Kick-off: mecanum wheel robot car kit

A county education authority is tendering for robot car kits for its secondary schools. Pupils of 11 to 14 build the car, then program it to drive forwards, sideways and on the spot. We plan for 5,000 kits a year.

What the schools need:
- No soldering; hand tools only. Worn or broken drives must be replaceable in class.
- The built car must stand in a locker bay 220 mm long, 160 mm wide and 150 mm high, wires included. Up to 700 g with cells.
- It carries 0.2 kg of the pupils' own toy bricks (4.8 mm holes at 8 mm pitch).
- At least 0.5 m/s loaded on a level floor, and able to climb a 1 in 10 ramp.
- It follows a 15 mm black line, and measures distance to obstacles over the half circle ahead.
- It obeys an infrared handset and a phone from 8 m.
- Lessons exist for the Uno-pattern controller: a 68.6 x 53.3 mm board with four 3.2 mm holes and 2.54 mm headers. We keep it.
- Schools own 18650 cells of 2.2 Ah, some with protection: 65 to 69.5 mm long, up to 18.8 mm thick. Two in series give 7.4 V. They are charged outside the car, and one charge must last a 45-minute lesson.
- At most 15 W from the cells. A wheel held by hand must do no harm, and one switch must stop the wheels.

Use is indoors, on hard floors and tables.

The tender will be won near 65 euros a kit without cells, so works cost must stay near 30 euros.

We have our own assembly hall, moulding presses, a laser, 3D printers and a small machine shop. Outside we can call on sheet metal, die casting, turned parts, springs, circuit boards, cable making, packaging and the usual catalogue houses.

---

**What the floor asks of the wheels**

I size for the limits: 0.7 kg of car and 0.2 kg of bricks, so 8.8 N, or 2.2 N a wheel. With 5% rolling drag, the 1 in 10 ramp needs 8.8 x 0.15 = 1.3 N. Four wheels share it: 0.33 N x 29.5 mm = 0.010 N m each.

The yellow 1:48 hobby gearmotor gives 0.02 N m lasting and turns 200 rpm at 5 V. A small inline metal gearmotor would be neater, but four of them cost more than a 30 euro kit can spare. The yellow unit is also sold everywhere, which settles spares. On a 59 mm wheel it gives 0.62 m/s free and about 0.59 m/s under level drag. A 48 mm wheel would give 0.50 m/s free, with nothing left for load.

The gearmotors lie lengthwise with their motors pointing to the middle. From axle to motor tail is 53.6 mm, so two in line need 107 mm. I set the wheelbase at 112 mm, which leaves just under 5 mm between tails.

**The frame is the circuit board**

A cut plastic plate with separate driver, sensor and supply boards is the obvious frame. It means more boards, more leads and more ways for a pupil to miswire it. I make one 1.6 mm FR4 board do both jobs, which also serves the price. It is 175 x 80 mm with a small tab at the tail. The 80 mm comes from the cell holder, 77.4 mm long, which lies across the tail between the rear wheels. The wheels' inner faces then stand at 42 mm from the centre, 2 mm clear of the board.

Between the wheels the board grows wings to 132 mm across, each with 6 x 3 brick holes. If a pupil leans on the outer row with 50 N, the inner row has 21.2 mm of laminate left between holes: 50 x 16 / (21.2 x 1.6² / 6) = 88 MPa. Even doubled at the holes' edges, that is about half of the 340 MPa that FR4 bears.

Each gearmotor bolts to an aluminium block, 23 x 15 x 5 mm, and two M3 screws draw the block up against the board. A tapped M3 hole in a 5 mm edge leaves 1 mm of wall each side, too little in plastic. Sawn bar needs no tool, only a drilling jig. A 1.6 mm shim of bare laminate keeps the gearbox and block off the solder side. The upper motor nut's corners can stand 0.4 mm above the block, so the shim has a notch there.

**Eight barrels and a round wheel**

The rollers lie at 45 degrees, 23.2 mm from the axle, and are 12.6 mm thick. Eight leave 1.2 mm between neighbouring treads. Nine of the same size would overlap by about 0.4 mm. The tread's crown has a radius of 23.2 / sin²45 + 6.3 = 52.7 mm, so that the slanted barrels trace a circle.

A 21 mm tread covers only about 33 of each 45 degrees. Between rollers the wheel stands on two tread ends and sinks by about 29.5 x (1 - cos 6.2°), nearly 0.2 mm. Closing the gap takes a tread of about 28.5 mm and a wheel some 5 mm wider, hung further out on a plastic shaft. I accept a slight hum.

A one-piece hub would need eight slanted pin holes, each with its own moving core in the mould. I split the hub at the middle, so every pin seat is an open notch. The outer half grips the eight 2 mm steel pins and the inner half slides over their free ends through funnels. A 4 mm spigot and two keys line the halves up before the pins reach their seats, then two screws close the wheel. The halves are ABS. Two hands and two halves make four moulds, each giving 10,000 pieces a year, which is enough to carry them.

Roller cores are polypropylene with an elastomer tread moulded on. With friction of 0.3 on the pin, a roller resists with 0.3 x 1 / 6.3, about 5% of its load, so sideways travel stays easy. If two wheels carry the whole car, a pin sees 4.4 x 24.4 / 4 / 0.785 = 34 MPa. A pupil's lean, 27 N a wheel, makes it about 210; cold-drawn steel yields at about 350.

A nylon coupling takes the shaft's flats and enters the hub as a 7 mm hexagon. One 2 x 20 screw through the wheel bites 5.8 mm into the shaft and holds everything.

**Looking round**

Three fixed ultrasonic modules would leave blind sectors in the half circle. One module on a 9 g servo sweeps it all. The servo hangs upside down: its horn is screwed to a fixed base and its case turns with the face, so the case is the only bearing. About 30 g at 30 mm, brought to 600 degrees a second in 0.05 s, needs 0.006 N m. The servo has 0.05 N m lasting.

The face and its foot are one piece of 3 mm acrylic, laser-cut and bent hot. Laser cutting also makes the base and spacers, so none of these needs a mould. The base sits on toy-brick pins, so pupils can fit it by hand.

Three reflective sensors at 10 mm pitch hang by their leads under the nose, held 20 mm below the board by four acrylic layers. Infrared receivers look forwards and back. The radio stands upright in the shield, with its aerial above the stack.

**Supply and wires**

The board steps the cells down to 5.2 V for the motors, behind a 3 A resettable fuse and the slide switch. Each motor has its own bridge. A stalled motor would draw 0.85 A, and four of them with all other loads would take 3.4 A or 25 W from the cells, so each bridge is limited to 0.4 A. A motor draws 0.16 A free and gives 0.07 N m at 0.85 A, so the limit leaves 0.07 x 0.24 / 0.69 = 0.024 N m, over twice what the ramp needs. The ramp takes about 0.26 A. A helper controller therefore counts a wheel as stalled when the peaks on its shunt pass 0.33 A, and releases it after 2 seconds.

The controller stands amidships on 15 mm pillars, with a shield on top that fans its pins out to keyed sockets. Five signal leads and one power lead arch up from the chassis. The shield's signal sockets carry ground, 5 V, then signals. The head has its own loops, long enough for its swing. All four motors are wired alike, and the board reverses one side, so any gearmotor fits any corner.

**Building and mending it**

We supply the boards populated. A wheel goes together with its outer half face down: pins, rollers, inner half, two screws. The pillars go on the board first, because the motors later cover their lower screws. The gearmotors are bolted to their blocks and screwed under the board and plugged in there, then come controller, shield, head, wheels, the other leads and cells. The two wheel hands must form an X seen from above. One screw frees a wheel. Two more, reached from above with the controller in place, and one plug underneath free a drive.

**Check against the brief**

- Size: met, for 220 x 160 x 150 mm. About 193 mm long with the head at its worst angle, 142 wide, 125 to the radio's tip and about 135 over the wire loops.
- Mass: about 590 g by estimate; to be weighed.
- Bricks: met, 0.2 kg on the wings, or 2 N against the 50 N worked out above.
- Speed and ramp: met by calculation, 0.59 m/s against 0.5, and 0.010 N m needed against the 0.07 x 0.17 / 0.69 = 0.017 that a wheel can keep up below the 0.33 A threshold.
- Half circle: drawn for 90 degrees each way, but not yet shown. At the ends the face passes the shield by about 2 mm, which 4 degrees of overshoot use up, and one tooth of the horn's spline is 17. A way to centre the horn must be worked out.
- Line: to be tested. The sensors are 14.6 mm above the floor, which is high for this type, so three trimmers set their thresholds. If that isn't enough, a fifth acrylic layer must lower them.
- Handset and phone at 8 m: to be tested.
- Cells: met. From 65 to 69.5 mm long, they press each contact back 0.5 to 2.75 mm, and 18.8 mm ones fit the 18.9 mm cradles. The longest press the contact leaves hard, about 13 N by estimate.
- Lesson: met, 2.2 Ah / 2 A = 66 minutes at full load.
- Power: to be tested, as the estimate of 14.5 W leaves almost no margin. With converters at 90%, four drives at their limit, held or driving, take at most 4 x 0.4 A x 5.2 V / 0.9 = 9.2 W. A stalled servo at 0.7 A and about 0.25 A for logic, sensors and lamps take 0.95 A x 5 V / 0.9 = 5.3 W. Together that is 2 A from the cells. Losses in fuse, switch and FET come on top; past 15 W, the bridges' limit must come down. Starting and the ramp are to be tested at this limit.
- Held wheel: limited to 0.4 A, so the tread pushes with 0.024 / 0.0295 = 0.8 N, and released after 2 seconds; heating to be tested.
- One switch: met. It cuts the wheels, though a plugged-in USB lead or barrel jack still feeds logic and servo.
- Controller: met, with the outline, holes and headers as given.
- No soldering: met. We supply spare gearmotors with leads and plug fitted, as a bare one would need soldering.
- Hand tools: to be tested. The nuts need small spanners (5.5, 4 and 3 mm), and the screws, from 1.2 to 3 mm, a screwdriver with three tips (PH1, PH0 and PH00), so all of these are packed in the box. Pupils must be able to press the roller pins in.
- Cost: not costed; a priced parts list must be set against the 30 euros before release. The stock gearmotors, the board as frame, sawn blocks and laser-cut sheet serve it.

Three weak spots remain. A pupil leaning on one wing with 50 N puts some 25 N on each wheel of that side, 27 N with the car's weight. It acts 21 mm out on a shaft 3.7 mm across its flats, and up to 28 mm out when the wheel stands on a roller's outer end. That is 55 to 73 MPa, and nylon in room air yields at about 50, so the gearmotor needs a stronger shaft or the wheel an outer bearing. The ultrasonic cans stand about 5 mm ahead of the board, so they meet a wall first; a bumper must reach past them, and isn't in the model yet. And the hub's lobes clear a hard floor by only about half a millimetre, so carpet will drag.

design.py (build123d, millimetres) builds the pieces and their assembly, and ends with product, the parts list, where each made piece names the folder of its shop programs. Its other words: bodies: what moves as one, the first standing still; joins: how the copies of a body hold; joints: a tree, each at 0 in the pose drawn; stops: copies that meet at the end of a range; rolls: how it runs on the floor; cables: drawn only; order: each copy with the way it comes from, and how far; show: about six seconds of the product at work; along: threaded on before the wire is fixed; beside: lies by the product; yearly: how many are made in a year; spec: the ratings, loads, sizes and flows of such a product; drives: what moves each axis; tools: tool points with their payload. Part 1 of 2:

FILE: design.py
"""Four-wheel mecanum robot car kit. The car faces -y; its left side is +x."""
import math
from functools import cache

from build123d import *


UP = (Align.CENTER, Align.CENTER, Align.MIN)
DOWN = (Align.CENTER, Align.CENTER, Align.MAX)
DRAFT = 1
ROOT_R = 0.5  # inside corners of mouldings
BOARD_T = 1.6
ACRYLIC_T = 3
PITCH = 2.54  # pin headers

# Running gear
WHEEL_R = 29.5
WHEELBASE = 112
TRACK = 113
CORNERS = {"front left": (1, -1), "front right": (-1, -1), "rear left": (1, 1), "rear right": (-1, 1)}  # side, end
WHEEL_TURN = {"front left": 15, "front right": 15, "rear left": -15, "rear right": 10}
WHEEL_RPM = 200

# Mecanum wheel
ROLLERS = 8
ROLLER_ANGLE = 45
ROLLER_D = 12.6
ROLLER_CIRCLE = WHEEL_R - ROLLER_D / 2
TREAD_L = 21
CORE_L = 24
CORE_END_D = 8.4
CORE_MID_D = 8.8  # the barrel locks the tread on
ROLLER_PIN_D = 2
ROLLER_PIN_L = 28
PIN_SEAT = ROLLER_PIN_L / 2 + 0.3  # from a roller's middle; the two seats take a pin that is 0.5 over its length
PIN_TIGHT, PIN_FREE = -0.09, 0.1  # the outer half grips each pin, and the inner half slides over it
PIN_FUNNEL = 0.7  # each side of a seat's mouth
ROLLER_PLAY = 0.2
HUB_HALF = 14.5
HUB_WALL = 1.8
RIM_DRAFT = 5
RECESS_R = 12.5
DRUM_R = 14.4
RECESS_FLOOR = 9.5
DISH_R = 19
DOME_DROP = 3.2
LOBE_Z = 5
LOBE_OUTLINE = [(24.2, -3), (24.2, 11), (29, 17), (29, 28)]  # radius, angle from a roller's middle
LOBE_BACK = 3.25
PANEL_R, PANEL_TURN, PANEL_SIZE, PANEL_DEPTH = 20.8, 14, (3, 4), 0.1  # the sunk panel between two folds
PIP_CIRCLE = 6.3
WELL_D = 5.2
WELL_FLOOR = 1.5
HUB_SCREW_R = 8.3
SCREW_BOSS_D, SCREW_BOSS_CHAMFER = 4.6, 0.4  # the chamfer clears the rounded root of the spigot
HUB_SPIGOT = 4  # it enters before the pins reach their seats
HUB_KEY_W, HUB_KEY_R, HUB_KEY_PLAY = 1.2, 10, 0.15  # two keys clock the halves
HUB_BOSS_D = 10.8
TAPPER_D, TAPPER_PILOT, TAPPER_CLEAR = 2, 1.6, 2.3
COUPLING_D = 9.4
COUPLING_HEAD = 6.2
COUPLING_HEX = 7
COUPLING_HEX_L = 11
HEX_CORNER_R = 1.1  # of the coupling's hexagon and of its socket
HEX_PLAY, HEX_LEAD_IN = 0.12, 0.35  # the socket's play across the flats, and the chamfer at its mouth

# Gearmotor, a bought TT unit: the output is z, the motor lies toward -x
BOX_W = 22.5
BOX_HALF = 9.4
BOX_NOSE = 11.3
BOX_TAIL = 25.2
BOX_CORNER = 4
CRADLE_END = 37
CRADLE_WALL = 1.1
BOLT_X = 20.5
BOLT_PITCH = 17.5
LUG_X = 14.3
SHELL_SCREW = (-21.8, 4.6)
SHELL_SCREW_SEAT = 4
SHELL_SCREW_HEAD = 3.2
SHAFT_D = 5.4
SHAFT_FLATS = 3.7
SHAFT_OUT = 9
JOURNAL_D = 7
SHAFT_PILOT_L = 6.5
PEG_X, OUTER_PEG, INNER_PEG = 11.25, (4, 2.1), (3, 1.1)  # diameter, height
RUN = 0.2
MOTOR_D, MOTOR_FLATS, MOTOR_CAN, MOTOR_CAP = 20.1, 15.1, 20, 5  # size 130
MOTOR_FACE = 25.4
MOTOR_SHAFT_D, MOTOR_REAR_BOSS = 2, 2
MOTOR_TAGS = 12
STRAP_T, STRAP_W, STRAP_BEND = 0.8, 10, 2
STRAP_START = 28.6
HOOK_X, HOOK_L, HOOK_W, HOOK_H = 32, 3, 3.6, 0.8
TIE_X, TIE_W, TIE_T = 41, 2.5, 0.9
MOTOR_LEAD_D, MOTOR_LEADS = 1.2, 5.2  # the leads lie on the strap, under the tie

# Motor mounting
BLOCK_H, BLOCK_W, BLOCK_T = 23, 15, 5
BLOCK_X = 13.5
BLOCK_Y = WHEELBASE / 2 - BOLT_X
BLOCK_SCREW_PITCH = 9
BLOCK_TAP_DEPTH = 7
BLOCK_DRILL_DEPTH = 9
M3_CLEAR = 3.2
SHIM_T = BOARD_T
NUT_RELIEF = (4.6, 1.1)  # in the shim's tab, over the corners of the upper motor nut
GEARBOX_X = BLOCK_X + BLOCK_T / 2 + BOX_HALF
SHAFT_IN_HEXAGON = GEARBOX_X + BOX_HALF + SHAFT_OUT - (TRACK / 2 - HUB_HALF)
BLOCK_TOP = WHEEL_R + BLOCK_H / 2
BELLY = BLOCK_TOP + SHIM_T
DECK = BELLY + BOARD_T

# Chassis board
CHASSIS_W = 80
CHASSIS_FRONT, CHASSIS_REAR = -92, 83
CHASSIS_FRONT_R, CHASSIS_REAR_R = 14, 8
WING_SPAN, WING_L, WING_R = 132, 50, 4.5
TAIL_TAB_R = 6.5
BRICK_PITCH, BRICK_HOLE = 8, 4.8  # Technic brick grid
WING_GRID_X = 53
HEAD_GRID_Y = -59
BLOCK_SCREWS = [(side * BLOCK_X, end * BLOCK_Y + step * BLOCK_SCREW_PITCH / 2) for side, end in CORNERS.values() for step in (-1, 1)]
HOLDER_Y = 63.6
HOLDER_L, HOLDER_W, HOLDER_H = 77.4, 40, 23
HOLDER_HOLES = (55, 19)
HOLDER_FLOOR, HOLDER_END, HOLDER_RIB = 1.5, 2, 0.5
CELL_D, CELL_L, CELL_PITCH = 18.4, 65, 19  # 18650
CRADLE_D = 18.9  # for cells to 18.8
CONTACT_GAP, CONTACT_T, CONTACT_W = 64, 0.35, 7  # the free gap; the leaves take cells from 65 to 69.5 long
CELL_Z = DECK + HOLDER_FLOOR + CELL_D / 2
HOLDER_PINS = [(x, y) for x in (36.5, -36.5) for y in (-CELL_PITCH / 2, CELL_PITCH / 2)]
HOLDER_PIN_HOLE = 1.8
LAMP_X, LAMP_Y, LAMP_D = 32, -71.5, 10
LINE_Y, LINE_PITCH = -81.7, 10
LINE_LEADS = (-3.3, -1.1, 1.1, 3.3)
SPACER_W, SPACER_L, SPACER_T, SPACERS = 25.5, 10.5, 5, 4
SPACER_HOLE = 1.2
TRIMMERS = [(6.7, -30), (0, -37.5), (-6.7, -30)]
RECEIVERS = [(0, -87.5, 0), (0, 86.5, 180)]
SWITCH_AT = (36.3, 0)
SWITCH_TRAVEL = 2.4
SWITCH_PITCH, SWITCH_PIN_HOLE = 4.7, 1.6
TAIL = 3.2  # solder pins, from the board's top

# JST XH sockets: ways, x, y, turn
XH_PITCH, XH_W, XH_H, XH_WALL, XH_FLOOR, XH_PLUG_TOP = 2.5, 5.8, 7, 0.7, 1.6, 9.3
CHASSIS_SOCKETS = {"line": (5, -36.2, -24.3, -90), "bus": (4, -36.2, -10, -90), "serial": (4, -36.2, 3, -90),
                   "remote": (3, -36.2, 14.8, -90), "pixels": (3, -36.2, 25.3, -90), "power": (2, 0, 35, 90)}
MOTOR_SOCKET_X, MOTOR_SOCKET_Y = 6.6, 20
MOTOR_SOCKETS = {corner: (2, side * MOTOR_SOCKET_X, end * MOTOR_SOCKET_Y, 0) for corner, (side, end) in CORNERS.items()}  # underneath

# Controller and shield: Arduino Uno R3 outline, holes and headers; the origin is the corner by the barrel jack
UNO_OUTLINE = [(0, 0), (66.04, 0), (66.04, 2.54), (68.58, 5.08), (68.58, 37.85), (66.04, 40.39), (66.04, 51.82), (64.52, 53.34), (0, 53.34)]
UNO_HOLES = [(13.97, 2.54), (15.24, 50.8), (66.04, 7.62), (66.04, 35.56)]
UNO_HEADERS = {"high": (10, 30.23, 50.8), "low": (8, 54.61, 50.8), "power": (8, 36.83, 2.54), "analog": (6, 57.15, 2.54)}
UNO_CORNER = (37.1, 27.1)
PILLAR_L, PILLAR_AF = 15, 4.5
HEADER_H, HEADER_PIN = 8.5, 0.64
STACK_GAP, STACK_GRIP = 14.2, 4
UNO_Z = DECK + PILLAR_L
SHIELD_Z = UNO_Z + BOARD_T + STACK_GAP
RESET_AT = (5.5, 47.5)
PIN_FIELDS = [(48.3, 39.8), (48.3, 14)]
SHIELD_ROWS = (42.2, 34, 26, 17.7, 9.6)
SHIELD_SOCKETS = {name: (ways, u, SHIELD_ROWS[row], 180) for name, (ways, u, row) in {
    "spi": (5, 9.5, 0), "d4": (3, 25.2, 0), "d5": (4, 39.6, 0), "line": (5, 56.2, 0),
    "i2c 1": (4, 8.2, 1), "d6": (3, 25.2, 1), "d11": (3, 40.8, 1), "bus": (4, 56.9, 1),
    "i2c 2": (4, 8.2, 2), "sonar": (4, 25.2, 2), "a0": (3, 40.8, 2), "serial": (4, 56.9, 2),
    "a1": (3, 40.8, 3), "remote": (3, 58.2, 3),
    "power": (2, 25.2, 4), "a2": (3, 40.8, 4), "pixels": (3, 58.2, 4)}.items()}
SERVO_HEADER = (25.2, 18.3)
I2C_HEADER = (8.2, 18.3)
RADIO_SOCKET = (8.2, 12.4)
WIFI_SOCKET = (8.2, 7.6)
RADIO_W, RADIO_L, RADIO_T = 16, 37, 1.2

# Barrel jack for a 5.5 x 2.1 plug
DC_SOCKET_PIN = 2.0  # centre pin
DC_SOCKET_MOUTH = 6.4  # opening for the plug
DC_SOCKET_WIDE = 9  # body width
DC_SOCKET_HIGH = 11  # height of the front block
DC_SOCKET_BLOCK = 3.5  # length of the front block
DC_SOCKET_LEN = 14.5  # body length
DC_SOCKET_FRONT = 13.7  # from the origin to the front face
DC_SOCKET_AXIS = 6.5  # the plug's axis above the board
DC_SOCKET_DEEP = 9.5  # depth that the plug enters
DC_SOCKET_SLEEVE = 6  # from the origin forward to the sleeve's terminal
DC_SOCKET_SIDE = [4.7, 3]  # the switch's terminal: sideways, forward
DC_SOCKET_TAB = [2.4, 0.4, 3.5]  # terminals: width, thickness, length below the board
JACK_AT = (11.2, 10.5)  # the centre pin's terminal
JACK_SLOTS = [(0, 0, 1, 3), (-DC_SOCKET_SLEEVE, 0, 1, 3), (-DC_SOCKET_SIDE[1], -DC_SOCKET_SIDE[0], 3, 1)]  # centre pin, sleeve and switch: u, v, width, height

# Head
PAN = 6
PAN_Y = -56
PAN_RANGE = 180
BASE_W, BASE_L = 25, 33
HORN_SCREW_R = 8
HORN_PILOT = 1.3
COLLAR_T = 0.8
BRICK_PINS = [(x * BRICK_PITCH, HEAD_GRID_Y + y * BRICK_PITCH) for x in (-1, 1) for y in (-1.5, 1.5)]
RING_D, RING_BORE = 9, 4.9
BRICK_GRIP = 7  # from a pin's collar to its barb
BRICK_BARB = (5.5, 4.76)  # across the slot and along it; it fades toward the slot, so it passes a brick hole once the legs spring in
BUSH_H = 4
BASE_Z = DECK + COLLAR_T
SERVO_L, SERVO_W, SERVO_AXIS = 22.8, 12.2, 6.1  # 9 g micro servo
SERVO_EARS, SERVO_EAR_T, SERVO_EAR_PITCH = 32.3, 2.5, 27.8
SERVO_UP, SERVO_DOWN, SERVO_COLLAR = 6.8, 15.9, 4
SPLINE_D, SPLINE_L = 4.8, 3
HORN_T = 1.5
SERVO_MID = SERVO_AXIS - SERVO_L / 2
SPLINE_TIP = SERVO_UP + SERVO_COLLAR + SPLINE_L
HORN_FACE = SPLINE_TIP + 1.2
SERVO_Z = BASE_Z + ACRYLIC_T + HORN_FACE
FOOT_Z = SERVO_Z - SERVO_EAR_T - ACRYLIC_T
FACE_REACH = 32  # from the pan axis to the front of the face
FACE_BEND = 3
FOOT_HALF, CHIN_HALF = 24, 26.2
EYE_H = 19  # above the underside of the foot
EYE_PITCH, CAN_D, CAN_L = 26, 16, 12  # HC-SR04 module
SONAR_W, SONAR_H, SONAR_T = 45, 20, 1.2
SONAR_HOLES = (41, 16.5)
SONAR_HOLE = 1.6
CRYSTAL_DROP, SONAR_PIN_RISE, SONAR_PIN_BACK = 7, 8, 5
DUPONT_L = 14
MESH_PITCH, MESH_WIRE = 1.1, 0.3

# Infrared handset
REMOTE_W, REMOTE_L, REMOTE_T = 40, 86, 7
REMOTE_KEY_D, REMOTE_KEY_PITCH = 8.6, (11.2, 10)
REMOTE_PAD_Y, REMOTE_DIGITS_Y = 22, -13
REMOTE_AT = (120, -10)


def polar(radius, angle):
    return radius * math.cos(math.radians(angle)), radius * math.sin(math.radians(angle))


def row(ways, pitch):
    return [(k - (ways - 1) / 2) * pitch for k in range(ways)]


def lean(height, angle=DRAFT):
    return height * math.tan(math.radians(angle))


def turned(*points):
    """A solid of revolution about z from its (radius, z) outline; a third number rounds that corner."""
    with BuildPart() as part:
        with BuildSketch(Plane.XZ) as outline:
            Polygon(*[point[:2] for point in points], align=None)
            for r, z, radius in (point for point in points if len(point) == 3):
                fillet(outline.vertices().sort_by_distance((r, z))[0], radius)
        revolve(axis=Axis.Z)
    return part.part


# ---------------------------------------------------------------- wheel

def on_roller(along, across, hand):
    """(y, z) of a point given along a roller's axis and across it; z is the wheel's axle."""
    y, z = polar(along, 90 - ROLLER_ANGLE)
    dy, dz = polar(across, -ROLLER_ANGLE)
    return hand * (y + dy), z + dz


def roller_prism(corners, hand, start, length):
    """A prism that runs radially outward past the first roller."""
    with BuildPart() as prism:
        with BuildSketch(Plane.YZ.offset(start)):
            Polygon(*(corners if hand > 0 else corners[::-1]), align=None)
        extrude(amount=length, dir=(1, 0, 0))
    return prism.part


def domed_ring():
    """The flange's round blank: domed outside, and rounded toward the lobes' tips inside."""
    start, reach, under = DISH_R - 0.5, WHEEL_R + 1, HUB_HALF - HUB_WALL
    with BuildPart() as ring:
        with BuildSketch(Plane.XZ):
            with BuildLine():
                top = Polyline((DISH_R + 0.8, LOBE_Z + 3), (start, under), (start, HUB_HALF), (DISH_R + 3.5, HUB_HALF))
                TangentArc(top @ 1, (reach, HUB_HALF - DOME_DROP), tangent=(1, 0))
                Line((reach, HUB_HALF - DOME_DROP), (reach, LOBE_Z + 4))
                ThreePointArc((reach, LOBE_Z + 4), (DISH_R + 5.5, LOBE_Z + 0.3), top @ 0)
            make_face()
        revolve(axis=Axis.Z)
    return ring.part


@cache
def hub_outline(hand):
    """The drafted eight-pointed star that bounds a hub half."""
    with BuildPart() as star:
        for z in (LOBE_Z, HUB_HALF + 1):
            corners = [polar(r - lean(z - LOBE_Z, RIM_DRAFT), hand * (a + k * 360 / ROLLERS)) for k in range(ROLLERS) for r, a in LOBE_OUTLINE]
            with BuildSketch(Plane.XY.offset(z)) as outline:
                Polygon(*corners[::hand], align=None)
                fillet(outline.vertices(), 2.8)
        loft(ruled=True)
    return star.part


def lobe_dent(hand, back, side):
    """The fold behind a lobe: between the back of one roller's end wall and the back of the next one's side wall."""
    far = 30
    with BuildPart() as dent:
        add(roller_prism([on_roller(*p, hand) for p in ((back, -far), (back, far), (far, far), (far, -far))], hand, 0, 40))
        with Locations(Rot(0, 0, hand * 360 / ROLLERS)):
            add(roller_prism([on_roller(*p, hand) for p in ((-far, side), (far, side), (far, -far), (-far, -far))], hand, 0, 40), mode=Mode.INTERSECT)
        fillet(dent.edges().sort_by_distance((*polar(WHEEL_R - 4, hand * 32), LOBE_Z))[0], 2)
        add(turned((DISH_R - 1.2, HUB_HALF + 1), (DISH_R + 4.5, LOBE_Z + 2), (WHEEL_R + 2, LOBE_Z), (WHEEL_R + 2, HUB_HALF + 1)), mode=Mode.INTERSECT)
    return dent.part


def pin_seat(hand, fit):
    """A notch for one end of a roller pin, open toward the wheel's middle: a floor, two cheeks and a funnel."""
    half, floor = (ROLLER_PIN_D + fit) / 2, (ROLLER_PIN_D + max(fit, 0)) / 2
    start, low = CORE_L / 2 - 1, LOBE_Z - 1
    mouth, toe = on_roller(start, -floor, hand), on_roller(PIN_SEAT, floor, hand)
    cheek = [(half, -floor), (half, 0.35), (half + PIN_FUNNEL, 1.9), (half + PIN_FUNNEL + lean(8, 2), 10)]
    along_pin = Plane((ROLLER_CIRCLE, 0, 0), x_dir=(hand, 0, 0), z_dir=(0, *on_roller(1, 0, hand)))
    with BuildPart() as seat:
        add(roller_prism([mouth, (mouth[0] - hand * lean(mouth[1] - low), low), (toe[0] + hand * lean(toe[1] - low, 8), low), toe, on_roller(PIN_SEAT, -floor, hand)],
                         hand, ROLLER_CIRCLE - 3, 6))
        with BuildSketch(along_pin):
            Polygon(*cheek, *[(-x, across) for x, across in cheek[::-1]], align=None)
        extrude(amount=ROLLER_PIN_L, mode=Mode.INTERSECT)
    return seat.part


@cache
def hub_rim(hand, pin_fit):
    """The flange outside the dish: eight folded lobes, each with the seat of one roller pin."""
    wall, side, far = CORE_L / 2 + ROLLER_PLAY, -ROLLER_D / 2 - 0.6, 30
    with BuildPart() as pocket:
        add(roller_prism([on_roller(*p, hand) for p in ((wall, side), (-far, side), (-far, 8), (wall, 8))], hand, 8, far))
        fillet(pocket.edges().group_by(Axis.Z)[-1], 2.2)
    with BuildPart() as rim:
        add(domed_ring())
        add(hub_outline(hand), mode=Mode.INTERSECT)
        with PolarLocations(0, ROLLERS):
            add([pocket.part, pin_seat(hand, pin_fit), lobe_dent(hand, wall + LOBE_BACK, side - HUB_WALL)], mode=Mode.SUBTRACT)
    return rim.part


def hub_keys(*flank):
    """Two prisms, square to the line of the hub screws, from the (half width, z) points of one flank."""
    with BuildPart() as keys:
        with BuildSketch(Plane.XZ.offset(HUB_KEY_R)):
            Polygon(*flank, *[(-x, z) for x, z in flank[::-1]], align=None)
        extrude(amount=RECESS_R + 0.5 - HUB_KEY_R)
        mirror(about=Plane.XZ)
    return keys.part


def outer_hub(hand):
    under, boss = RECESS_FLOOR - HUB_WALL, SCREW_BOSS_D / 2
    steps = [(r + dr, z + dz) for r, z in [(14 + 1.3 * k, HUB_HALF - 0.5 * (4 - k)) for k in range(4)] for dr, dz in ((0, 0), (0.4, 0.5))]
    with BuildPart() as hub:
        add(turned((TAPPER_CLEAR / 2, 0), (4.1, 0), (4.1 + lean(under), under, ROOT_R), (RECESS_R - lean(under), under, ROOT_R), (RECESS_R + 0.1, 0.4), (RECESS_R + 0.5, 0), (DRUM_R, 0),
                   (DRUM_R + lean(10.5), 10.5, 3 * ROOT_R), (DISH_R - 1, HUB_HALF - HUB_WALL), (DISH_R, HUB_HALF - HUB_WALL), (DISH_R, HUB_HALF), *steps[::-1],
                   (RECESS_R + 0.3, steps[0][1]), (RECESS_R - 0.2, RECESS_FLOOR, ROOT_R), (9.5, RECESS_FLOOR), (8.5, RECESS_FLOOR + 0.5),
                   (WELL_D / 2 + lean(8.5), RECESS_FLOOR + 0.5), (WELL_D / 2, WELL_FLOOR), (TAPPER_CLEAR / 2, WELL_FLOOR)))
        add(hub_rim(hand, PIN_TIGHT))
        with Locations((0, 0, RECESS_FLOOR + 0.5)), PolarLocations(PIP_CIRCLE, 6):
            Cone(1.2, 0.7, 0.7, align=UP)
        with BuildSketch(Plane.XY.offset(HUB_HALF)):
            with PolarLocations(PANEL_R, ROLLERS, hand * PANEL_TURN):
                RectangleRounded(*PANEL_SIZE, 0.5)
        extrude(amount=-PANEL_DEPTH, mode=Mode.SUBTRACT)
        with PolarLocations(HUB_SCREW_R, 2):  # screw bosses
            add(turned((0, 0), (boss - SCREW_BOSS_CHAMFER, 0), (boss, SCREW_BOSS_CHAMFER), (boss + lean(under), under), (0, under)))
            Cone(TAPPER_PILOT / 2 + lean(under, 0.6), TAPPER_PILOT / 2, under, align=UP, mode=Mode.SUBTRACT)
        with BuildPart():
            add(hub_keys((HUB_KEY_W / 2, 0.5), (HUB_KEY_W / 2 + lean(under, 0.6), under + 0.5)))
            Cone(HUB_KEY_R + 0.5 + lean(under), HUB_KEY_R + 0.5, under + 0.5, align=UP, mode=Mode.SUBTRACT)
    return hub.part


def drive_hexagon(flats):
    with BuildSketch() as section:
        RegularPolygon(flats / 2, 6, major_radius=False)
        fillet(section.vertices(), HEX_CORNER_R)
    return section.sketch


def inner_hub(hand):
    socket, notch = HUB_HALF - HUB_WALL, (HUB_KEY_W + HUB_KEY_PLAY) / 2
    with BuildPart() as hub:
        add(turned((TAPPER_CLEAR / 2, 0), (10.7, 0, ROOT_R), (10.8, -HUB_SPIGOT), (RECESS_R - 0.5, -HUB_SPIGOT), (RECESS_R - 0.1, 0.6 - HUB_SPIGOT), (RECESS_R, 0, ROOT_R), (DRUM_R, 0),
                   (DRUM_R + lean(10.5), 10.5, 3 * ROOT_R), (DISH_R - 1, HUB_HALF - HUB_WALL), (DISH_R, HUB_HALF - HUB_WALL), (DISH_R, HUB_HALF), (DISH_R - 1, HUB_HALF),
                   (RECESS_R + 0.3, HUB_HALF - 2), (RECESS_R, HUB_WALL, ROOT_R), (HUB_BOSS_D / 2 + lean(socket), HUB_WALL, ROOT_R), (HUB_BOSS_D / 2, HUB_HALF), (TAPPER_CLEAR / 2, HUB_HALF)))
        add(hub_rim(hand, PIN_FREE))
        add(hub_keys((notch + 0.7, -HUB_SPIGOT), (notch + lean(HUB_SPIGOT, 0.6), 1 - HUB_SPIGOT), (notch, 0)), mode=Mode.SUBTRACT)
        with BuildSketch(Plane.XY.offset(HUB_HALF)):  # the coupling's socket
            add(drive_hexagon(COUPLING_HEX + HEX_PLAY))
        extrude(amount=-socket, taper=0.6, mode=Mode.SUBTRACT)
        floor, *_, mouth = hub.edges().filter_by(lambda edge: TAPPER_CLEAR < math.hypot((edge @ 0).X, (edge @ 0).Y) < COUPLING_D / 2).group_by(Axis.Z)
        fillet(floor, HUB_WALL / 2)
        chamfer(mouth, HEX_LEAD_IN)
        with PolarLocations(HUB_SCREW_R, 2):
            Cylinder(TAPPER_CLEAR / 2, HUB_WALL, align=UP, mode=Mode.SUBTRACT)
    return hub.part


def make_outer_hub_right_hand():
    return outer_hub(1)


def make_outer_hub_left_hand():
    return outer_hub(-1)


def make_inner_hub_right_hand():
    return inner_hub(1)


def make_inner_hub_left_hand():
    return inner_hub(-1)


def make_roller_core():
    end, bore = CORE_L / 2, (ROLLER_PIN_D + RUN) / 2
    half = [(CORE_END_D / 2, end - 0.5), (CORE_END_D / 2 - 0.5, end), (bore + 0.4, end), (bore + lean(end, 0.5), end - 0.3)]
    return turned((CORE_MID_D / 2, 0), *half, (bore, 0), *[(r, -z) for r, z in half[::-1]])


def make_roller_tread():
    """The crown's radius makes the outline of the slanted barrels a circle."""
    end = TREAD_L / 2
    crown = ROLLER_CIRCLE / math.sin(math.radians(ROLLER_ANGLE)) ** 2 + ROLLER_D / 2
    lip = ROLLER_D / 2 - crown + math.sqrt(crown ** 2 - end ** 2)
    with BuildPart() as tread:
        with BuildSketch(Plane.XZ):
            with BuildLine():
                ThreePointArc((lip, -end), (ROLLER_D / 2, 0), (lip, end))
                Polyline((lip, end), (0, end), (0, -end), (lip, -end))
            make_face()
        revolve(axis=Axis.Z)
        add(make_roller_core(), mode=Mode.SUBTRACT)
        Cylinder(CORE_END_D / 4, CORE_L, mode=Mode.SUBTRACT)
    return tread.part


def flatted(diameter, flats):
    with BuildSketch() as section:
        Circle(diameter / 2)
        Rectangle(diameter, flats, mode=Mode.INTERSECT)
    return section.sketch


def make_coupling():
    """The shoulder is z = 0; the hexagon enters the hub."""
    with BuildPart() as coupling:
        Cone(COUPLING_D / 2 - lean(COUPLING_HEAD), COUPLING_D / 2, COUPLING_HEAD, align=DOWN)
        extrude(drive_hexagon(COUPLING_HEX), amount=COUPLING_HEX_L, taper=0.6)
        with BuildSketch(Plane.XY.offset(-COUPLING_HEAD)):  # TT shaft, 5.4 with flats 3.7 apart
            add(flatted(SHAFT_D + RUN / 2, SHAFT_FLATS + RUN / 2))
        extrude(amount=COUPLING_HEAD + SHAFT_IN_HEXAGON, mode=Mode.SUBTRACT)
        chamfer(coupling.faces().sort_by(Axis.Z)[0].inner_wires()[0].edges(), 0.4)
        with Locations((0, 0, SHAFT_IN_HEXAGON)):
            Cone(TAPPER_CLEAR / 2, TAPPER_CLEAR / 2 + lean(COUPLING_HEX_L), COUPLING_HEX_L, align=UP, mode=Mode.SUBTRACT)
    return coupling.part


# ---------------------------------------------------------------- gearmotor: one bought unit, whose gears and armature stay undrawn

def can_section(gap):
    """The 130 motor's flat-sided section, grown by a gap."""
    return flatted(MOTOR_D + 2 * gap, MOTOR_FLATS + 2 * gap)


def shell(peg):
    """What both gearbox shells share; the seam is z = 0."""
    flat = MOTOR_FLATS / 2 + CRADLE_WALL
    with BuildPart() as half:
        with BuildSketch() as plan:
            with Locations(((BOX_NOSE - BOX_TAIL) / 2, 0)):
                Rectangle(BOX_NOSE + BOX_TAIL, BOX_W)
            fillet(plan.vertices().group_by(Axis.X)[-1], BOX_CORNER)
        extrude(amount=BOX_HALF, taper=DRAFT)
        fillet(half.edges().group_by(Axis.Z)[-1], 0.5)
        with BuildSketch(Plane.YZ.offset(1 - BOX_TAIL)):
            add(can_section(CRADLE_WALL))
        extrude(amount=BOX_TAIL - CRADLE_END - 1)
        with BuildSketch():
            with Locations((LUG_X - 1.2, 0)):
                RectangleRounded(7.2, 5, 0.8)
        extrude(amount=1.25, taper=DRAFT)
        split(bisect_by=Plane.XY)
        with Locations((-PEG_X, 0, BOX_HALF)):
            Cone(peg[0] / 2, peg[0] / 2 - lean(peg[1]), peg[1], align=UP)
        with Locations((0, 0, BOX_HALF)):
            Cone(4.8, 4.6, 0.4, align=UP)
        with BuildSketch(Plane.XZ):  # the strap's hook
            Polygon((-HOOK_X - HOOK_L, flat - 0.2), (-HOOK_X, flat - 0.2), (-HOOK_X, flat + HOOK_H), (-HOOK_X - 1, flat + HOOK_H), (-HOOK_X - HOOK_L, flat), align=None)
        extrude(amount=HOOK_W / 2, both=True)
        with BuildSketch(Plane.YZ.offset(-MOTOR_FACE)):
            add(can_section(0))
        extrude(amount=-MOTOR_CAN, mode=Mode.SUBTRACT)
        with Locations(*[(-BOLT_X, y) for y in row(2, BOLT_PITCH)], (LUG_X, 0)):
            Hole(M3_CLEAR / 2)
        Hole((JOURNAL_D + RUN / 2) / 2)
    return half.part


def make_outer_shell():
    with BuildPart() as outer:
        add(shell(OUTER_PEG))
        with Locations((SHELL_SCREW[0], 0, SHELL_SCREW_SEAT)), GridLocations(0, 2 * SHELL_SCREW[1], 1, 2):
            Cylinder(SHELL_SCREW_HEAD / 2 + 0.15, BOX_HALF, align=UP, mode=Mode.SUBTRACT)
    return outer.part


def make_inner_shell():
    return shell(INNER_PEG)


def make_shell_screws():
    """The heads of the unit's two screws."""
    with BuildPart() as heads:
        with Locations((SHELL_SCREW[0], 0, SHELL_SCREW_SEAT)), GridLocations(0, 2 * SHELL_SCREW[1], 1, 2):
            add(pan_screw(1.7, 10, SHELL_SCREW_HEAD, 1.4))
        split(bisect_by=Plane.XY.offset(SHELL_SCREW_SEAT))
    return heads.part


def make_output_shaft():
    """It stands out of both shells: 5.4 with flats 3.7 apart, and a pilot hole for the wheel's screw."""
    neck, tip = BOX_HALF + 0.6, BOX_HALF + SHAFT_OUT
    with BuildPart() as shaft:
        add(turned((0, 0), (JOURNAL_D / 2, 0), (JOURNAL_D / 2, neck - 0.3), (JOURNAL_D / 2 - 0.3, neck), (0, neck)))
        with BuildSketch(Plane.XY.offset(neck)):
            add(flatted(SHAFT_D, SHAFT_FLATS))
        extrude(amount=tip - neck)
        chamfer(shaft.edges().group_by(Axis.Z)[-1], 0.3)
        with Locations((0, 0, tip)):
            Cylinder(TAPPER_PILOT / 2, SHAFT_PILOT_L, align=DOWN, mode=Mode.SUBTRACT)
        mirror(about=Plane.XY)
    return shaft.part


STRAP_BACK = MOTOR_FACE + MOTOR_CAN + MOTOR_CAP + MOTOR_REAR_BOSS
STRAP_INSIDE = MOTOR_FLATS / 2 + CRADLE_WALL
STRAP_FACE = STRAP_INSIDE + STRAP_T
STRAP_WINDOW = (HOOK_L + 0.6, HOOK_W + 0.4)
STRAP_HOLE = 3.5


def make_motor_strap():
    with BuildPart() as strap:
        with BuildSketch(Plane.XZ):
            for grow, mode in ((STRAP_T, Mode.ADD), (0, Mode.SUBTRACT)):
                RectangleRounded(2 * (STRAP_BACK + grow), 2 * (STRAP_INSIDE + grow), STRAP_BEND + grow, mode=mode)
        extrude(amount=STRAP_W / 2, both=True)
        split(bisect_by=Plane.YZ.offset(-STRAP_START), keep=Keep.BOTTOM)
        with Locations((-HOOK_X - STRAP_WINDOW[0] / 2, 0)):
            Box(*STRAP_WINDOW, 3 * STRAP_INSIDE, mode=Mode.SUBTRACT)
        with Locations(Location((-STRAP_BACK, 0, 0), (0, 90, 0))):
            Cylinder(STRAP_HOLE / 2, 3, mode=Mode.SUBTRACT)
    return strap.part


def make_motor_can():
    with BuildPart() as can:
        extrude(can_section(0), amount=-MOTOR_CAN)
        fillet(can.edges().group_by(Axis.Z)[-1], 0.8)
    return can.part


def make_motor_end_cap():
    with BuildPart() as cap:
        with BuildSketch(Plane.XY.offset(-MOTOR_CAN)):
            add(can_section(0))
        extrude(amount=-MOTOR_CAP)
        fillet(cap.edges().group_by(Axis.Z)[0], 1)
        with Locations((0, 0, -MOTOR_CAN - MOTOR_CAP)):
            Cylinder(5, MOTOR_REAR_BOSS, align=DOWN)
            Cylinder(MOTOR_SHAFT_D / 2, MOTOR_REAR_BOSS + 1.2, align=DOWN)  # the armature's tail
        with Locations((0, -MOTOR_FLATS / 2 - 1, -MOTOR_CAN - 2)), GridLocations(MOTOR_TAGS, 0, 2, 1):
            Box(1.2, 2.4, 0.5)  # solder tags
    return cap.part


def make_cable_tie():
    """Drawn tight round the motor, its strap and its two leads."""
    over_leads = -STRAP_FACE - MOTOR_LEAD_D
    with BuildSketch() as bundle:
        with BuildLine():
            can = CenterArc((0, 0), MOTOR_D / 2, -42, 84)
            Polyline(can @ 1, (STRAP_W / 2, STRAP_FACE), (0, STRAP_FACE), (0, over_leads), ((MOTOR_LEADS + MOTOR_LEAD_D) / 2, over_leads), (STRAP_W / 2, -STRAP_FACE), can @ 0)
        make_face()
        mirror(about=Plane.YZ)
    with BuildPart() as tie:
        with BuildSketch():
            offset(bundle.sketch, amount=TIE_T)
            with Locations((0, over_leads - 2)):
                Rectangle(4.4, 3)
            add(bundle.sketch, mode=Mode.SUBTRACT)
        extrude(amount=TIE_W / 2, both=True)
    return tie.part


# ---------------------------------------------------------------- mounting and sheet pieces

def make_fixing_block():
    with BuildPart() as block:
        Box(BLOCK_T, BLOCK_W, BLOCK_H)
        with Locations(Plane.YZ), GridLocations(0, BOLT_PITCH, 1, 2):
            Hole(M3_CLEAR / 2)
        with Locations((0, 0, BLOCK_H / 2)), GridLocations(0, BLOCK_SCREW_PITCH, 1, 2):
            Hole(1.5, BLOCK_TAP_DEPTH)
            Hole(1.25, BLOCK_DRILL_DEPTH)
    return block.part


def make_motor_shim():
    """The gearbox's plan, with a tab that lies on the fixing block. Bare laminate: it bears the screws' clamp, and insulates the board's underside."""
    with BuildPart() as shim:
        with BuildSketch() as plan:
            with Locations(((BOX_NOSE - BOX_TAIL) / 2, 0)):
                Rectangle(BOX_NOSE + BOX_TAIL, 2 * BOX_HALF)
            with Locations((-BOLT_X, -BOX_HALF - BLOCK_T / 2)):
                Rectangle(BLOCK_W, BLOCK_T + 1)
            fillet(plan.vertices(), 1)
            with Locations((-BOLT_X, -BOX_HALF - BLOCK_T - 0.5)):
                RectangleRounded(NUT_RELIEF[0], 2 * NUT_RELIEF[1], 1, mode=Mode.SUBTRACT)
        extrude(amount=SHIM_T)
        with Locations((-BOLT_X, -BOX_HALF - BLOCK_T / 2)), GridLocations(BLOCK_SCREW_PITCH, 0, 2, 1):
            Hole(M3_CLEAR / 2)
    return shim.part


def make_sensor_spacer():
    with BuildPart() as spacer:
        Box(SPACER_W, SPACER_L, SPACER_T, align=UP)
        with Locations(*[(x, y) for x in row(3, LINE_PITCH) for y in LINE_LEADS]):
            Hole(SPACER_HOLE / 2)
    return spacer.part


def make_ring_spacer():
    with BuildPart() as ring:
        Cylinder(RING_D / 2, SPACER_T, align=UP)
        Hole(RING_BORE / 2)
    return ring.part


def make_head_base():
    """The origin is on the pan axis."""
    with BuildPart() as base:
        with BuildSketch():
            with Locations((0, HEAD_GRID_Y - PAN_Y)):
                RectangleRounded(BASE_W, BASE_L, 2.5)
        extrude(amount=ACRYLIC_T)
        with Locations((0, 0), *[(x, y - PAN_Y) for x, y in BRICK_PINS]):
            Hole(RING_BORE / 2)
        with PolarLocations(HORN_SCREW_R, 4):
            Hole(HORN_PILOT / 2)
    return base.part


FACE_OUTER = FACE_BEND + ACRYLIC_T
FOOT_START = FACE_OUTER - FACE_REACH


def face_outline():
    """The upright part, from the end of the bend; heights count from the underside of the foot."""
    brow = EYE_H + 11.5
    with BuildSketch() as face:
        with BuildLine():
            ThreePointArc((CHIN_HALF, FACE_OUTER), (27.6, EYE_H - 2), (24.6, brow))
            ThreePointArc((24.6, brow), (27, brow + 7), (27.6, brow + 13))
            ThreePointArc((27.6, brow + 13), (26, brow + 16), (22.5, brow + 16.5))
            ThreePointArc((22.5, brow + 16.5), (12.5, brow + 11), (7.4, brow))
            Polyline((7.4, brow), (0, brow), (0, FACE_OUTER), (CHIN_HALF, FACE_OUTER))
        make_face()
        mirror(about=Plane.YZ)
        with Locations((0, EYE_H)):
            with GridLocations(EYE_PITCH, 0, 2, 1):
                Circle(CAN_D / 2 + 0.25, mode=Mode.SUBTRACT)
            with Locations((0, -CRYSTAL_DROP)):
                SlotOverall(10.4, 4, mode=Mode.SUBTRACT)
            with Locations((0, SONAR_PIN_RISE)):
                SlotOverall(10, 2.6, mode=Mode.SUBTRACT)
    return face.sketch


def foot_outline():
    """The level part, from the start of the bend; the origin is on the pan axis."""
    with BuildSketch() as foot:
        Polygon((-FOOT_HALF, FOOT_START), (FOOT_HALF, FOOT_START), (FOOT_HALF, -9), (0, 18), (-FOOT_HALF, -9), align=None)
        fillet(foot.vertices().filter_by_position(Axis.Y, -10, 20), 10)
        with Locations((0, SERVO_MID)):
            Rectangle(SERVO_W + 0.5, SERVO_L + 0.5, mode=Mode.SUBTRACT)
            with GridLocations(0, SERVO_EAR_PITCH, 1, 2):
                Circle(1.1, mode=Mode.SUBTRACT)
    return foot.sketch


def make_cat_face():
    bend_axis = Axis((0, FOOT_START, FACE_OUTER), (1, 0, 0))
    chin = []
    for k in range(7):  # the edge widens evenly through the bend
        half = FOOT_HALF + (CHIN_HALF - FOOT_HALF) * k / 6
        chin.append((Plane.XZ.offset(-FOOT_START) * Pos(0, ACRYLIC_T / 2) * Rectangle(2 * half, ACRYLIC_T + 2)).rotate(bend_axis, -15 * k))
    chin = loft(chin)
    with BuildPart() as face:
        with BuildSketch(Plane.XZ.offset(-FOOT_START)):
            Rectangle(2 * CHIN_HALF + 2, ACRYLIC_T, align=(Align.CENTER, Align.MIN))
        revolve(axis=bend_axis, revolution_arc=-90)
        add(chin, mode=Mode.INTERSECT)
        extrude(foot_outline(), amount=ACRYLIC_T)
        with BuildSketch(Plane.XZ.offset(FACE_REACH)):
            add(face_outline())
            with Locations((0, EYE_H)), GridLocations(*SONAR_HOLES, 2, 2):
                Circle(SONAR_HOLE / 2, mode=Mode.SUBTRACT)
        extrude(amount=ACRYLIC_T, dir=(0, 1, 0))
    return face.part


# ---------------------------------------------------------------- bare boards
# Pads, vias and small lead holes belong to each board's layout, and the thin solder tails that enter them are left off

UNO = Pos(*UNO_CORNER) * Rot(0, 0, 180)
PILLARS = [(UNO_CORNER[0] - u, UNO_CORNER[1] - v) for u, v in UNO_HOLES]
BRICK_HOLES = [(side * WING_GRID_X + x, y) for side in (1, -1) for x in row(3, BRICK_PITCH) for y in row(6, BRICK_PITCH)]
BRICK_HOLES += [(x, HEAD_GRID_Y + y) for x in row(3, BRICK_PITCH) for y in row(4, BRICK_PITCH)]
CHASSIS_HOLES = BLOCK_SCREWS + PILLARS + [(x, HOLDER_Y + y) for x in row(2, HOLDER_HOLES[0]) for y in row(2, HOLDER_HOLES[1])]


def make_chassis_board():
    with BuildPart() as board:
        with BuildSketch() as plan:
            with Locations((0, (CHASSIS_FRONT + CHASSIS_REAR) / 2)):
                Rectangle(CHASSIS_W, CHASSIS_REAR - CHASSIS_FRONT)
            fillet(plan.vertices().group_by(Axis.Y)[0], CHASSIS_FRONT_R)
            fillet(plan.vertices().group_by(Axis.Y)[-1], CHASSIS_REAR_R)
            Rectangle(WING_SPAN, WING_L)
            fillet(plan.vertices().filter_by_position(Axis.Y, -WING_L / 2 - 1, WING_L / 2 + 1), WING_R)
            with Locations((0, CHASSIS_REAR + 1)):
                Circle(TAIL_TAB_R)
            fillet([v for v in plan.vertices() if abs(v.Y - CHASSIS_REAR) < 0.01 and abs(v.X) < TAIL_TAB_R], 2)
            with Locations(*BRICK_HOLES):
                Circle(BRICK_HOLE / 2, mode=Mode.SUBTRACT)
            with Locations(*CHASSIS_HOLES):
                Circle(M3_CLEAR / 2, mode=Mode.SUBTRACT)
            with Locations((0, HOLDER_Y)), Locations(*HOLDER_PINS):
                Circle(HOLDER_PIN_HOLE / 2, mode=Mode.SUBTRACT)
            with Locations(SWITCH_AT), GridLocations(0, SWITCH_PITCH, 1, 3):
                Circle(SWITCH_PIN_HOLE / 2, mode=Mode.SUBTRACT)
        extrude(amount=BOARD_T)
    return board.part


def make_shield_board():
    with BuildPart() as board:
        with BuildSketch() as plan:
            Polygon(*UNO_OUTLINE, align=None)
            fillet(plan.vertices(), 1)
            with Locations(*UNO_HOLES):
                Circle(M3_CLEAR / 2, mode=Mode.SUBTRACT)
        extrude(amount=BOARD_T)
    return board.part


def make_controller_board():
    with BuildPart() as board:
        add(make_shield_board())
        with BuildSketch():
            for u, v, *size in JACK_SLOTS:
                with Locations(JACK_AT), Locations((u, v)):
                    SlotOverall(max(size), min(size), rotation=90 * (size[1] > size[0]))
        extrude(amount=BOARD_T, mode=Mode.SUBTRACT)
    return board.part


# ---------------------------------------------------------------- bought parts

def pan_screw(d, length, head, high, pointed=False):
    lead = 0.8 * d if pointed else 0.12 * d
    tip = 0.1 * d if pointed else 0.38 * d
    with BuildPart() as screw:
        add(turned((0, -length), (tip, -length), (d / 2, lead - length), (d / 2, 0), (head / 2, 0), (head / 2, 0.45 * high), (0.43 * head, 0.8 * high), (0.29 * head, high), (0, high)))
        with Locations((0, 0, high)):
            for turn in (0, 90):
                Box(0.52 * head, 0.13 * head, 0.6 * high, rotation=(0, 0, turn), align=DOWN, mode=Mode.SUBTRACT)
    return screw.part


def hexagon(d, flats, high):
    with BuildPart() as nut:
        with BuildSketch():
            RegularPolygon(flats / 2, 6, major_radius=False)
            Circle(d / 2, mode=Mode.SUBTRACT)
        extrude(amount=high)
    return nut.part


def make_lock_nut():
    with BuildPart() as nut:
        add(hexagon(3, 5.5, 2.4))
        add(turned((1.5, 2.4), (2.6, 2.4), (2.6, 3.5), (2.2, 4), (1.5, 4)))
    return nut.part


def dowel(d, length):
    lead = d / 10
    return turned((0, 0), (d / 2 - lead, 0), (d / 2, lead), (d / 2, length - lead), (d / 2 - lead, length), (0, length))


def xh_length(ways):
    return (ways - 1) * XH_PITCH + 4.9


@cache
def make_xh_socket(ways):
    with BuildPart() as socket:
        Box(xh_length(ways), XH_W, XH_H, align=UP)
        with Locations((0, 0, XH_FLOOR)):
            Box(xh_length(ways) - 2 * XH_WALL, XH_W - 2 * XH_WALL, XH_H, align=UP, mode=Mode.SUBTRACT)
            with GridLocations(XH_PITCH, 0, ways, 1):
                Box(HEADER_PIN, HEADER_PIN, 4.4, align=UP)
        with Locations((0, XH_W / 2, 3.4)), GridLocations((ways - 1) * XH_PITCH + 0.8, 0, 2, 1):
            Box(1.3, 2, XH_H, align=UP, mode=Mode.SUBTRACT)  # keyways
    return socket.part


@cache
def make_xh_plug(ways):
    with BuildPart() as plug:
        with Locations((0, 0, XH_FLOOR)):
            Box(xh_length(ways) - 2 * XH_WALL + 0.04, XH_W - 2 * XH_WALL + 0.04, XH_PLUG_TOP - XH_FLOOR, align=UP)
        with Locations((0, 0, XH_PLUG_TOP)):
            Box(xh_length(ways), XH_W - 0.6, 0.8, align=DOWN)
        with Locations((0, XH_W / 2 - XH_WALL, 3.8)), GridLocations((ways - 1) * XH_PITCH + 0.8, 0, 2, 1):
            Box(0.9, 1, 3, align=UP)  # keys
        with GridLocations(XH_PITCH, 0, ways, 1):
            Box(1.7, 1.7, XH_PLUG_TOP, align=UP, mode=Mode.SUBTRACT)
    return plug.part


@cache
def make_pin_socket(ways, rows=1, high=HEADER_H, depth=STACK_GRIP):
    with BuildPart() as socket:
        Box(ways * PITCH, rows * PITCH, high, align=UP)
        with Locations((0, 0, high)), GridLocations(PITCH, PITCH, ways, rows):
            Box(HEADER_PIN - 0.04, HEADER_PIN - 0.04, depth, align=DOWN, mode=Mode.SUBTRACT)
    return socket.part


@cache
def make_pin_header(ways, rows=1):
    with BuildPart() as header:
        Box(ways * PITCH, rows * PITCH, PITCH, align=UP)
        with GridLocations(PITCH, PITCH, ways, rows):
            Box(HEADER_PIN, HEADER_PIN, PITCH + 6, align=UP)
    return header.part


@cache
def make_stack_pins(ways):
    with BuildPart() as pins:
        with GridLocations(PITCH, 0, ways, 1):
            Box(HEADER_PIN, HEADER_PIN, STACK_GAP - HEADER_H + STACK_GRIP, align=DOWN)
            Cone(0.5, 0.8, 0.6, align=DOWN)
    return pins.part


@cache
def make_dupont_plug(ways):
    with BuildPart() as plug:
        Box(ways * PITCH - 0.1, PITCH - 0.1, DUPONT_L, align=UP)
        with GridLocations(PITCH, 0, ways, 1):
            Box(HEADER_PIN - 0.04, HEADER_PIN - 0.04, 7, align=UP, mode=Mode.SUBTRACT)
            with Locations((0, 0, DUPONT_L)):
                Box(1.7, 1.7, 4, align=DOWN, mode=Mode.SUBTRACT)
    return plug.part


def make_dc_socket_body():
    back = DC_SOCKET_LEN - DC_SOCKET_FRONT
    with BuildPart() as body:
        with Locations((0, DC_SOCKET_BLOCK / 2 - DC_SOCKET_FRONT, DC_SOCKET_HIGH / 2)):
            Box(DC_SOCKET_WIDE, DC_SOCKET_BLOCK, DC_SOCKET_HIGH)
        with Locations((0, back, DC_SOCKET_AXIS / 2)):
            Box(DC_SOCKET_WIDE, DC_SOCKET_LEN - 1, DC_SOCKET_AXIS, align=(Align.CENTER, Align.MAX, Align.CENTER))
        with Locations(Location((0, back, DC_SOCKET_AXIS), (90, 0, 0))):
            Cylinder(0.9 * (DC_SOCKET_HIGH - DC_SOCKET_AXIS), DC_SOCKET_LEN - 1, align=(Align.CENTER, Align.CENTER, Align.MIN))  # round back
        with Locations(Location((0, -DC_SOCKET_FRONT, DC_SOCKET_AXIS), (90, 0, 0))):
            Cylinder(DC_SOCKET_MOUTH / 2, DC_SOCKET_DEEP, align=(Align.CENTER, Align.CENTER, Align.MAX), mode=Mode.SUBTRACT)
        side, ahead = DC_SOCKET_SIDE
        with Locations((side, -ahead, 0)):
            Box(2 * DC_SOCKET_TAB[1], DC_SOCKET_TAB[0], 2 * DC_SOCKET_TAB[2], mode=Mode.SUBTRACT)  # room for the switch's terminal
    return body.part

def make_dc_socket_metal():
    wide, thick, long = DC_SOCKET_TAB
    side, ahead = DC_SOCKET_SIDE
    with BuildPart() as metal:
        with Locations(Location((0, DC_SOCKET_DEEP - DC_SOCKET_FRONT, DC_SOCKET_AXIS), (90, 0, 0))):
            Cylinder(DC_SOCKET_PIN / 2, DC_SOCKET_DEEP - 1, align=(Align.CENTER, Align.CENTER, Align.MIN))
            fillet(metal.edges().group_by(Axis.Y)[0], 0.3 * DC_SOCKET_PIN)
        with Locations((0, 0, -long / 2), (0, -DC_SOCKET_SLEEVE, -long / 2)):
            Box(wide, thick, long)
        with Locations((side, -ahead, 0)):
            Box(thick, wide, 2 * long)
    return metal.part


def make_reset_switch():
    with BuildPart() as switch:
        Box(6, 6, 3.5, align=UP)
    return switch.part


def make_reset_button():
    return turned((0, 3.5), (1.75, 3.5), (1.7, 4.3), (0, 4.3))


def make_trimmer():
    with BuildPart() as trimmer:
        Box(6.8, 6.8, 4.8, align=UP)
        with Locations((0, 0, 4.8)):
            Cylinder(1.7, 0.4, align=DOWN, mode=Mode.SUBTRACT)
            for turn in (0, 90):
                Box(2.8, 0.6, 1.4, rotation=(0, 0, turn), align=DOWN, mode=Mode.SUBTRACT)
    return trimmer.part


def make_power_switch():
    with BuildPart() as switch:
        Box(6.6, 12.8, 6.4, align=UP)
        with Locations((0, 0, 6.4)):
            Box(3.9, 3.8 + SWITCH_TRAVEL, 3, align=DOWN, mode=Mode.SUBTRACT)
        with Locations((0, 0, 3.4)):
            Box(4.6, 10.6, 1.6, align=UP, mode=Mode.SUBTRACT)
        with GridLocations(0, SWITCH_PITCH, 1, 3):
            Box(1.2, 0.8, TAIL, align=DOWN)
    return switch.part


def make_switch_knob():
    with BuildPart() as knob:
        with Locations((0, 0, 3.45)):
            Box(4.5, 7.4, 1.5, align=UP)
            Box(3.8, 3.8, 8, align=UP)
    return knob.part


def make_lamp():
    """A 10 mm LED that lies on the board, its leads bent down to the pads at the origin."""
    high, r = LAMP_D / 2 + 0.5, LAMP_D / 2
    with BuildPart() as lamp:
        with BuildSketch(Plane.XY.offset(high)):
            with BuildLine():
                Polyline((0, -17), (0, -3.5), (high, -3.5), (high, -5.5), (r, -5.5), (r, r - 17))
                RadiusArc((r, r - 17), (0, -17), r)
            make_face()
        revolve(axis=Axis((0, 0, high), (0, 1, 0)))
        with GridLocations(PITCH, 0, 2, 1):
            Cone(0.9, 0.4, 0.7, align=UP)
            Box(0.5, 0.5, high + 0.25, align=UP)
            with Locations((0, -2, high)):
                Box(0.5, 4, 0.5)
    return lamp.part


def make_infrared_receiver():
    with BuildPart() as receiver:
        Box(6, 4, 8, align=UP)
        with Locations((0, -2, 5)):
            Sphere(2.2)
    return receiver.part


def make_line_sensor():
    """It hangs from the board at z = 0 by its four leads."""
    drop = SPACERS * SPACER_T
    with BuildPart() as sensor:
        with Locations((0, 0, -drop)):
            Box(5.2, 10, 8, align=DOWN)
        with Locations((0, 0, -drop - 8)), GridLocations(0, 4.6, 1, 2):
            Cylinder(1.7, 1.5, align=UP, mode=Mode.SUBTRACT)
            Cone(1, 1.5, 1.5, align=UP)  # emitter and receiver
    return sensor.part


def make_line_sensor_leads():
    with BuildPart() as leads:
        with Locations(*[(0, y) for y in LINE_LEADS]):
            Cylinder(0.5, SPACERS * SPACER_T, align=DOWN)
    return leads.part


def make_cell_holder():
    inside, axis = HOLDER_L - 2 * HOLDER_END, HOLDER_FLOOR + CRADLE_D / 2
    with BuildPart() as holder:
        Box(HOLDER_L, HOLDER_W, HOLDER_H, align=UP)
        with Locations((0, 0, axis)):
            Box(inside, CELL_PITCH + CRADLE_D, HOLDER_H, align=UP, mode=Mode.SUBTRACT)
            Box(inside, CELL_PITCH, 6, mode=Mode.SUBTRACT)  # the ridge between the cradles
            with GridLocations(0, CELL_PITCH, 1, 2):
                Cylinder(CRADLE_D / 2, inside, rotation=(0, 90, 0), mode=Mode.SUBTRACT)
        with BuildSketch(Plane.XZ):  # the long walls step down for a finger
            side = [(inside / 2, HOLDER_H), (inside / 2, 17), (27, 17), (22, 13), (13, 13), (9, 9.5)]
            Polygon(*side[::-1], *[(-x, z) for x, z in side], align=None)
        extrude(amount=HOLDER_W, both=True, mode=Mode.SUBTRACT)
        with GridLocations(*HOLDER_HOLES, 2, 2):
            Hole(M3_CLEAR / 2)
        with GridLocations(HOLDER_L, CELL_PITCH, 2, 2):
            with GridLocations(0, CELL_PITCH / 3, 1, 3):  # three flutes behind each cell leave the ribs of each end wall
                Box(2 * HOLDER_RIB, CELL_PITCH / 3 - 1.2, HOLDER_H, align=UP, mode=Mode.SUBTRACT)
            with Locations((0, 0, 17)):
                Cylinder(1.2, 2 * HOLDER_END, rotation=(0, 90, 0), mode=Mode.SUBTRACT)
            with Locations((0, 0, 9)):
                Box(2 * HOLDER_END, 2.6, 4.5, mode=Mode.SUBTRACT)  # the window for the contact's barb
        with Locations(*HOLDER_PINS):
            Box(0.4, 1.5, TAIL, align=DOWN)
    return holder.part


def make_cell_contacts():
    # A hairpin leaf on each end wall, drawn free: this cell presses it back 0.5 (2.4 N), a protected one of 69.5 by 2.75 (13 N, 1000 MPa).
    back, nose, top = HOLDER_L / 2 - HOLDER_END - CONTACT_T / 2, (CONTACT_GAP + CONTACT_T) / 2, 11
    with BuildPart() as contacts:
        with BuildSketch(Plane.XZ):
            with BuildLine():
                FilletPolyline((back, -7), (back, top), (back - 1.8, top), (nose, 1), (nose, -1), (nose + 0.9, -3), radius=0.7)
            trace(line_width=CONTACT_T)
        extrude(amount=CONTACT_W / 2, both=True)
        mirror(about=Plane.YZ)
    return contacts.part


def make_cell():
    r = CELL_D / 2
    return turned((0, 0), (r - 0.4, 0), (r, 0.5), (r, CELL_L - 1.7), (r - 0.4, CELL_L - 1.2), (3.3, CELL_L - 1.2), (3.3, CELL_L), (0, CELL_L))


def axle_cross(across, web):
    with BuildSketch() as cross:
        for turn in (0, 90):
            Rectangle(across, web, rotation=turn)
        Circle(across / 2, mode=Mode.INTERSECT)
    return cross.sketch


def make_brick_pin():
    """Technic axle pin with friction: the collar's underside is z = 0."""
    grip, tight = BRICK_GRIP, BRICK_HOLE / 2 + 0.03
    with BuildPart() as pin:
        add(turned((0, COLLAR_T), (0, -1), (1.6, -1), (1.6, -grip - 0.9), (2.3, -grip - 0.9), (2.8, -grip - 0.15), (2.8, -grip), (2.38, -grip), (2.38, -BOARD_T - 0.2), (tight, -BOARD_T), (tight, 0), (3.1, 0), (3.1, COLLAR_T)))
        with Locations((0, 0, -1.5)):
            Box(1.4, 7, grip, align=DOWN, mode=Mode.SUBTRACT)  # the slot lets the two barbed legs spring in
        with BuildSketch(Plane.XY.offset(-grip)):
            Circle(BRICK_HOLE)
            SlotOverall(*BRICK_BARB, mode=Mode.SUBTRACT)
        extrude(amount=-1, mode=Mode.SUBTRACT)
        extrude(axle_cross(4.76, 1.84), amount=COLLAR_T + ACRYLIC_T + BUSH_H)
    return pin.part


def make_brick_bush():
    with BuildPart() as bush:
        add(turned((0, 0), (3.7, 0), (3.7, 1.1), (2.9, 1.6), (2.9, BUSH_H - 1.6), (3.7, BUSH_H - 1.1), (3.7, BUSH_H), (0, BUSH_H)))
        extrude(axle_cross(4.72, 1.8), amount=BUSH_H, mode=Mode.SUBTRACT)
        with PolarLocations(4.1, 4, 45):
            Cylinder(1, BUSH_H, align=UP, mode=Mode.SUBTRACT)  # scallops
    return bush.part


def make_servo_case():
    """The ears' underside is z = 0 and the output is on the z axis."""
    with BuildPart() as case:
        with Locations((SERVO_MID, 0, -SERVO_DOWN)):
            Box(SERVO_L, SERVO_W, SERVO_UP + SERVO_DOWN, align=UP)
        fillet(case.edges().filter_by(Axis.Z), 0.6)
        with BuildSketch(Plane.XY.offset(5.5 - SERVO_DOWN), Plane.XY.offset(-2)):  # the seams of floor and gear cover
            with Locations((SERVO_MID, 0)):
                Rectangle(SERVO_L + 1, SERVO_W + 1)
                Rectangle(SERVO_L - 0.5, SERVO_W - 0.5, mode=Mode.SUBTRACT)
        extrude(amount=0.25, mode=Mode.SUBTRACT)
        with BuildSketch():
            with Locations((SERVO_MID, 0)):
                RectangleRounded(SERVO_EARS, SERVO_W, 1)
                with GridLocations(SERVO_EAR_PITCH, 0, 2, 1):
                    Circle(1.1, mode=Mode.SUBTRACT)
        extrude(amount=SERVO_EAR_T)
        with Locations((0, 0, SERVO_UP)):
            Cylinder(5.8, SERVO_COLLAR, align=UP)
            with Locations((-6.6, 0)):
                Cylinder(2.8, SERVO_COLLAR, align=UP)
        with Locations((0, 0, SERVO_UP + SERVO_COLLAR)):
            Hole(SPLINE_D / 2 + 0.05, 5)
        with Locations((SERVO_AXIS, 0, 2.5 - SERVO_DOWN)):
            Box(3, 4.2, 1.8, mode=Mode.SUBTRACT)  # the lead's outlet
        with Locations((SERVO_MID, 0, -SERVO_DOWN)), GridLocations(SERVO_L - 3.6, SERVO_W - 3.6, 2, 2):  # the case's four screws
            Cylinder(1.2, 0.8, align=UP, mode=Mode.SUBTRACT)
            Cone(0.8, 1, 0.8, align=UP)
            for turn in (0, 90):
                Box(1.2, 0.3, 0.5, rotation=(0, 0, turn), align=UP, mode=Mode.SUBTRACT)
    return case.part


def make_servo_output():
    low = SERVO_UP + SERVO_COLLAR - 5
    return turned((0, low), (SPLINE_D / 2, low), (SPLINE_D / 2, SPLINE_TIP), (1, SPLINE_TIP), (1, SPLINE_TIP - 4), (0, SPLINE_TIP - 4))


def make_servo_horn():
    with BuildPart() as horn:
        with Locations((0, 0, HORN_FACE)):
            Cylinder(3.5, HORN_FACE - SERVO_UP - SERVO_COLLAR - 0.5, align=DOWN)
        with BuildSketch(Plane.XY.offset(HORN_FACE)):
            for turn in (0, 90):
                SlotOverall(2 * HORN_SCREW_R + 4.4, 4, rotation=turn)
            with PolarLocations(HORN_SCREW_R, 4):
                Circle(0.47, mode=Mode.SUBTRACT)
        extrude(amount=-HORN_T)
        with Locations((0, 0, SPLINE_TIP)):
            Cylinder(SPLINE_D / 2 - 0.02, SPLINE_L, align=DOWN, mode=Mode.SUBTRACT)  # 21-tooth spline
        Hole(1.1)
    return horn.part
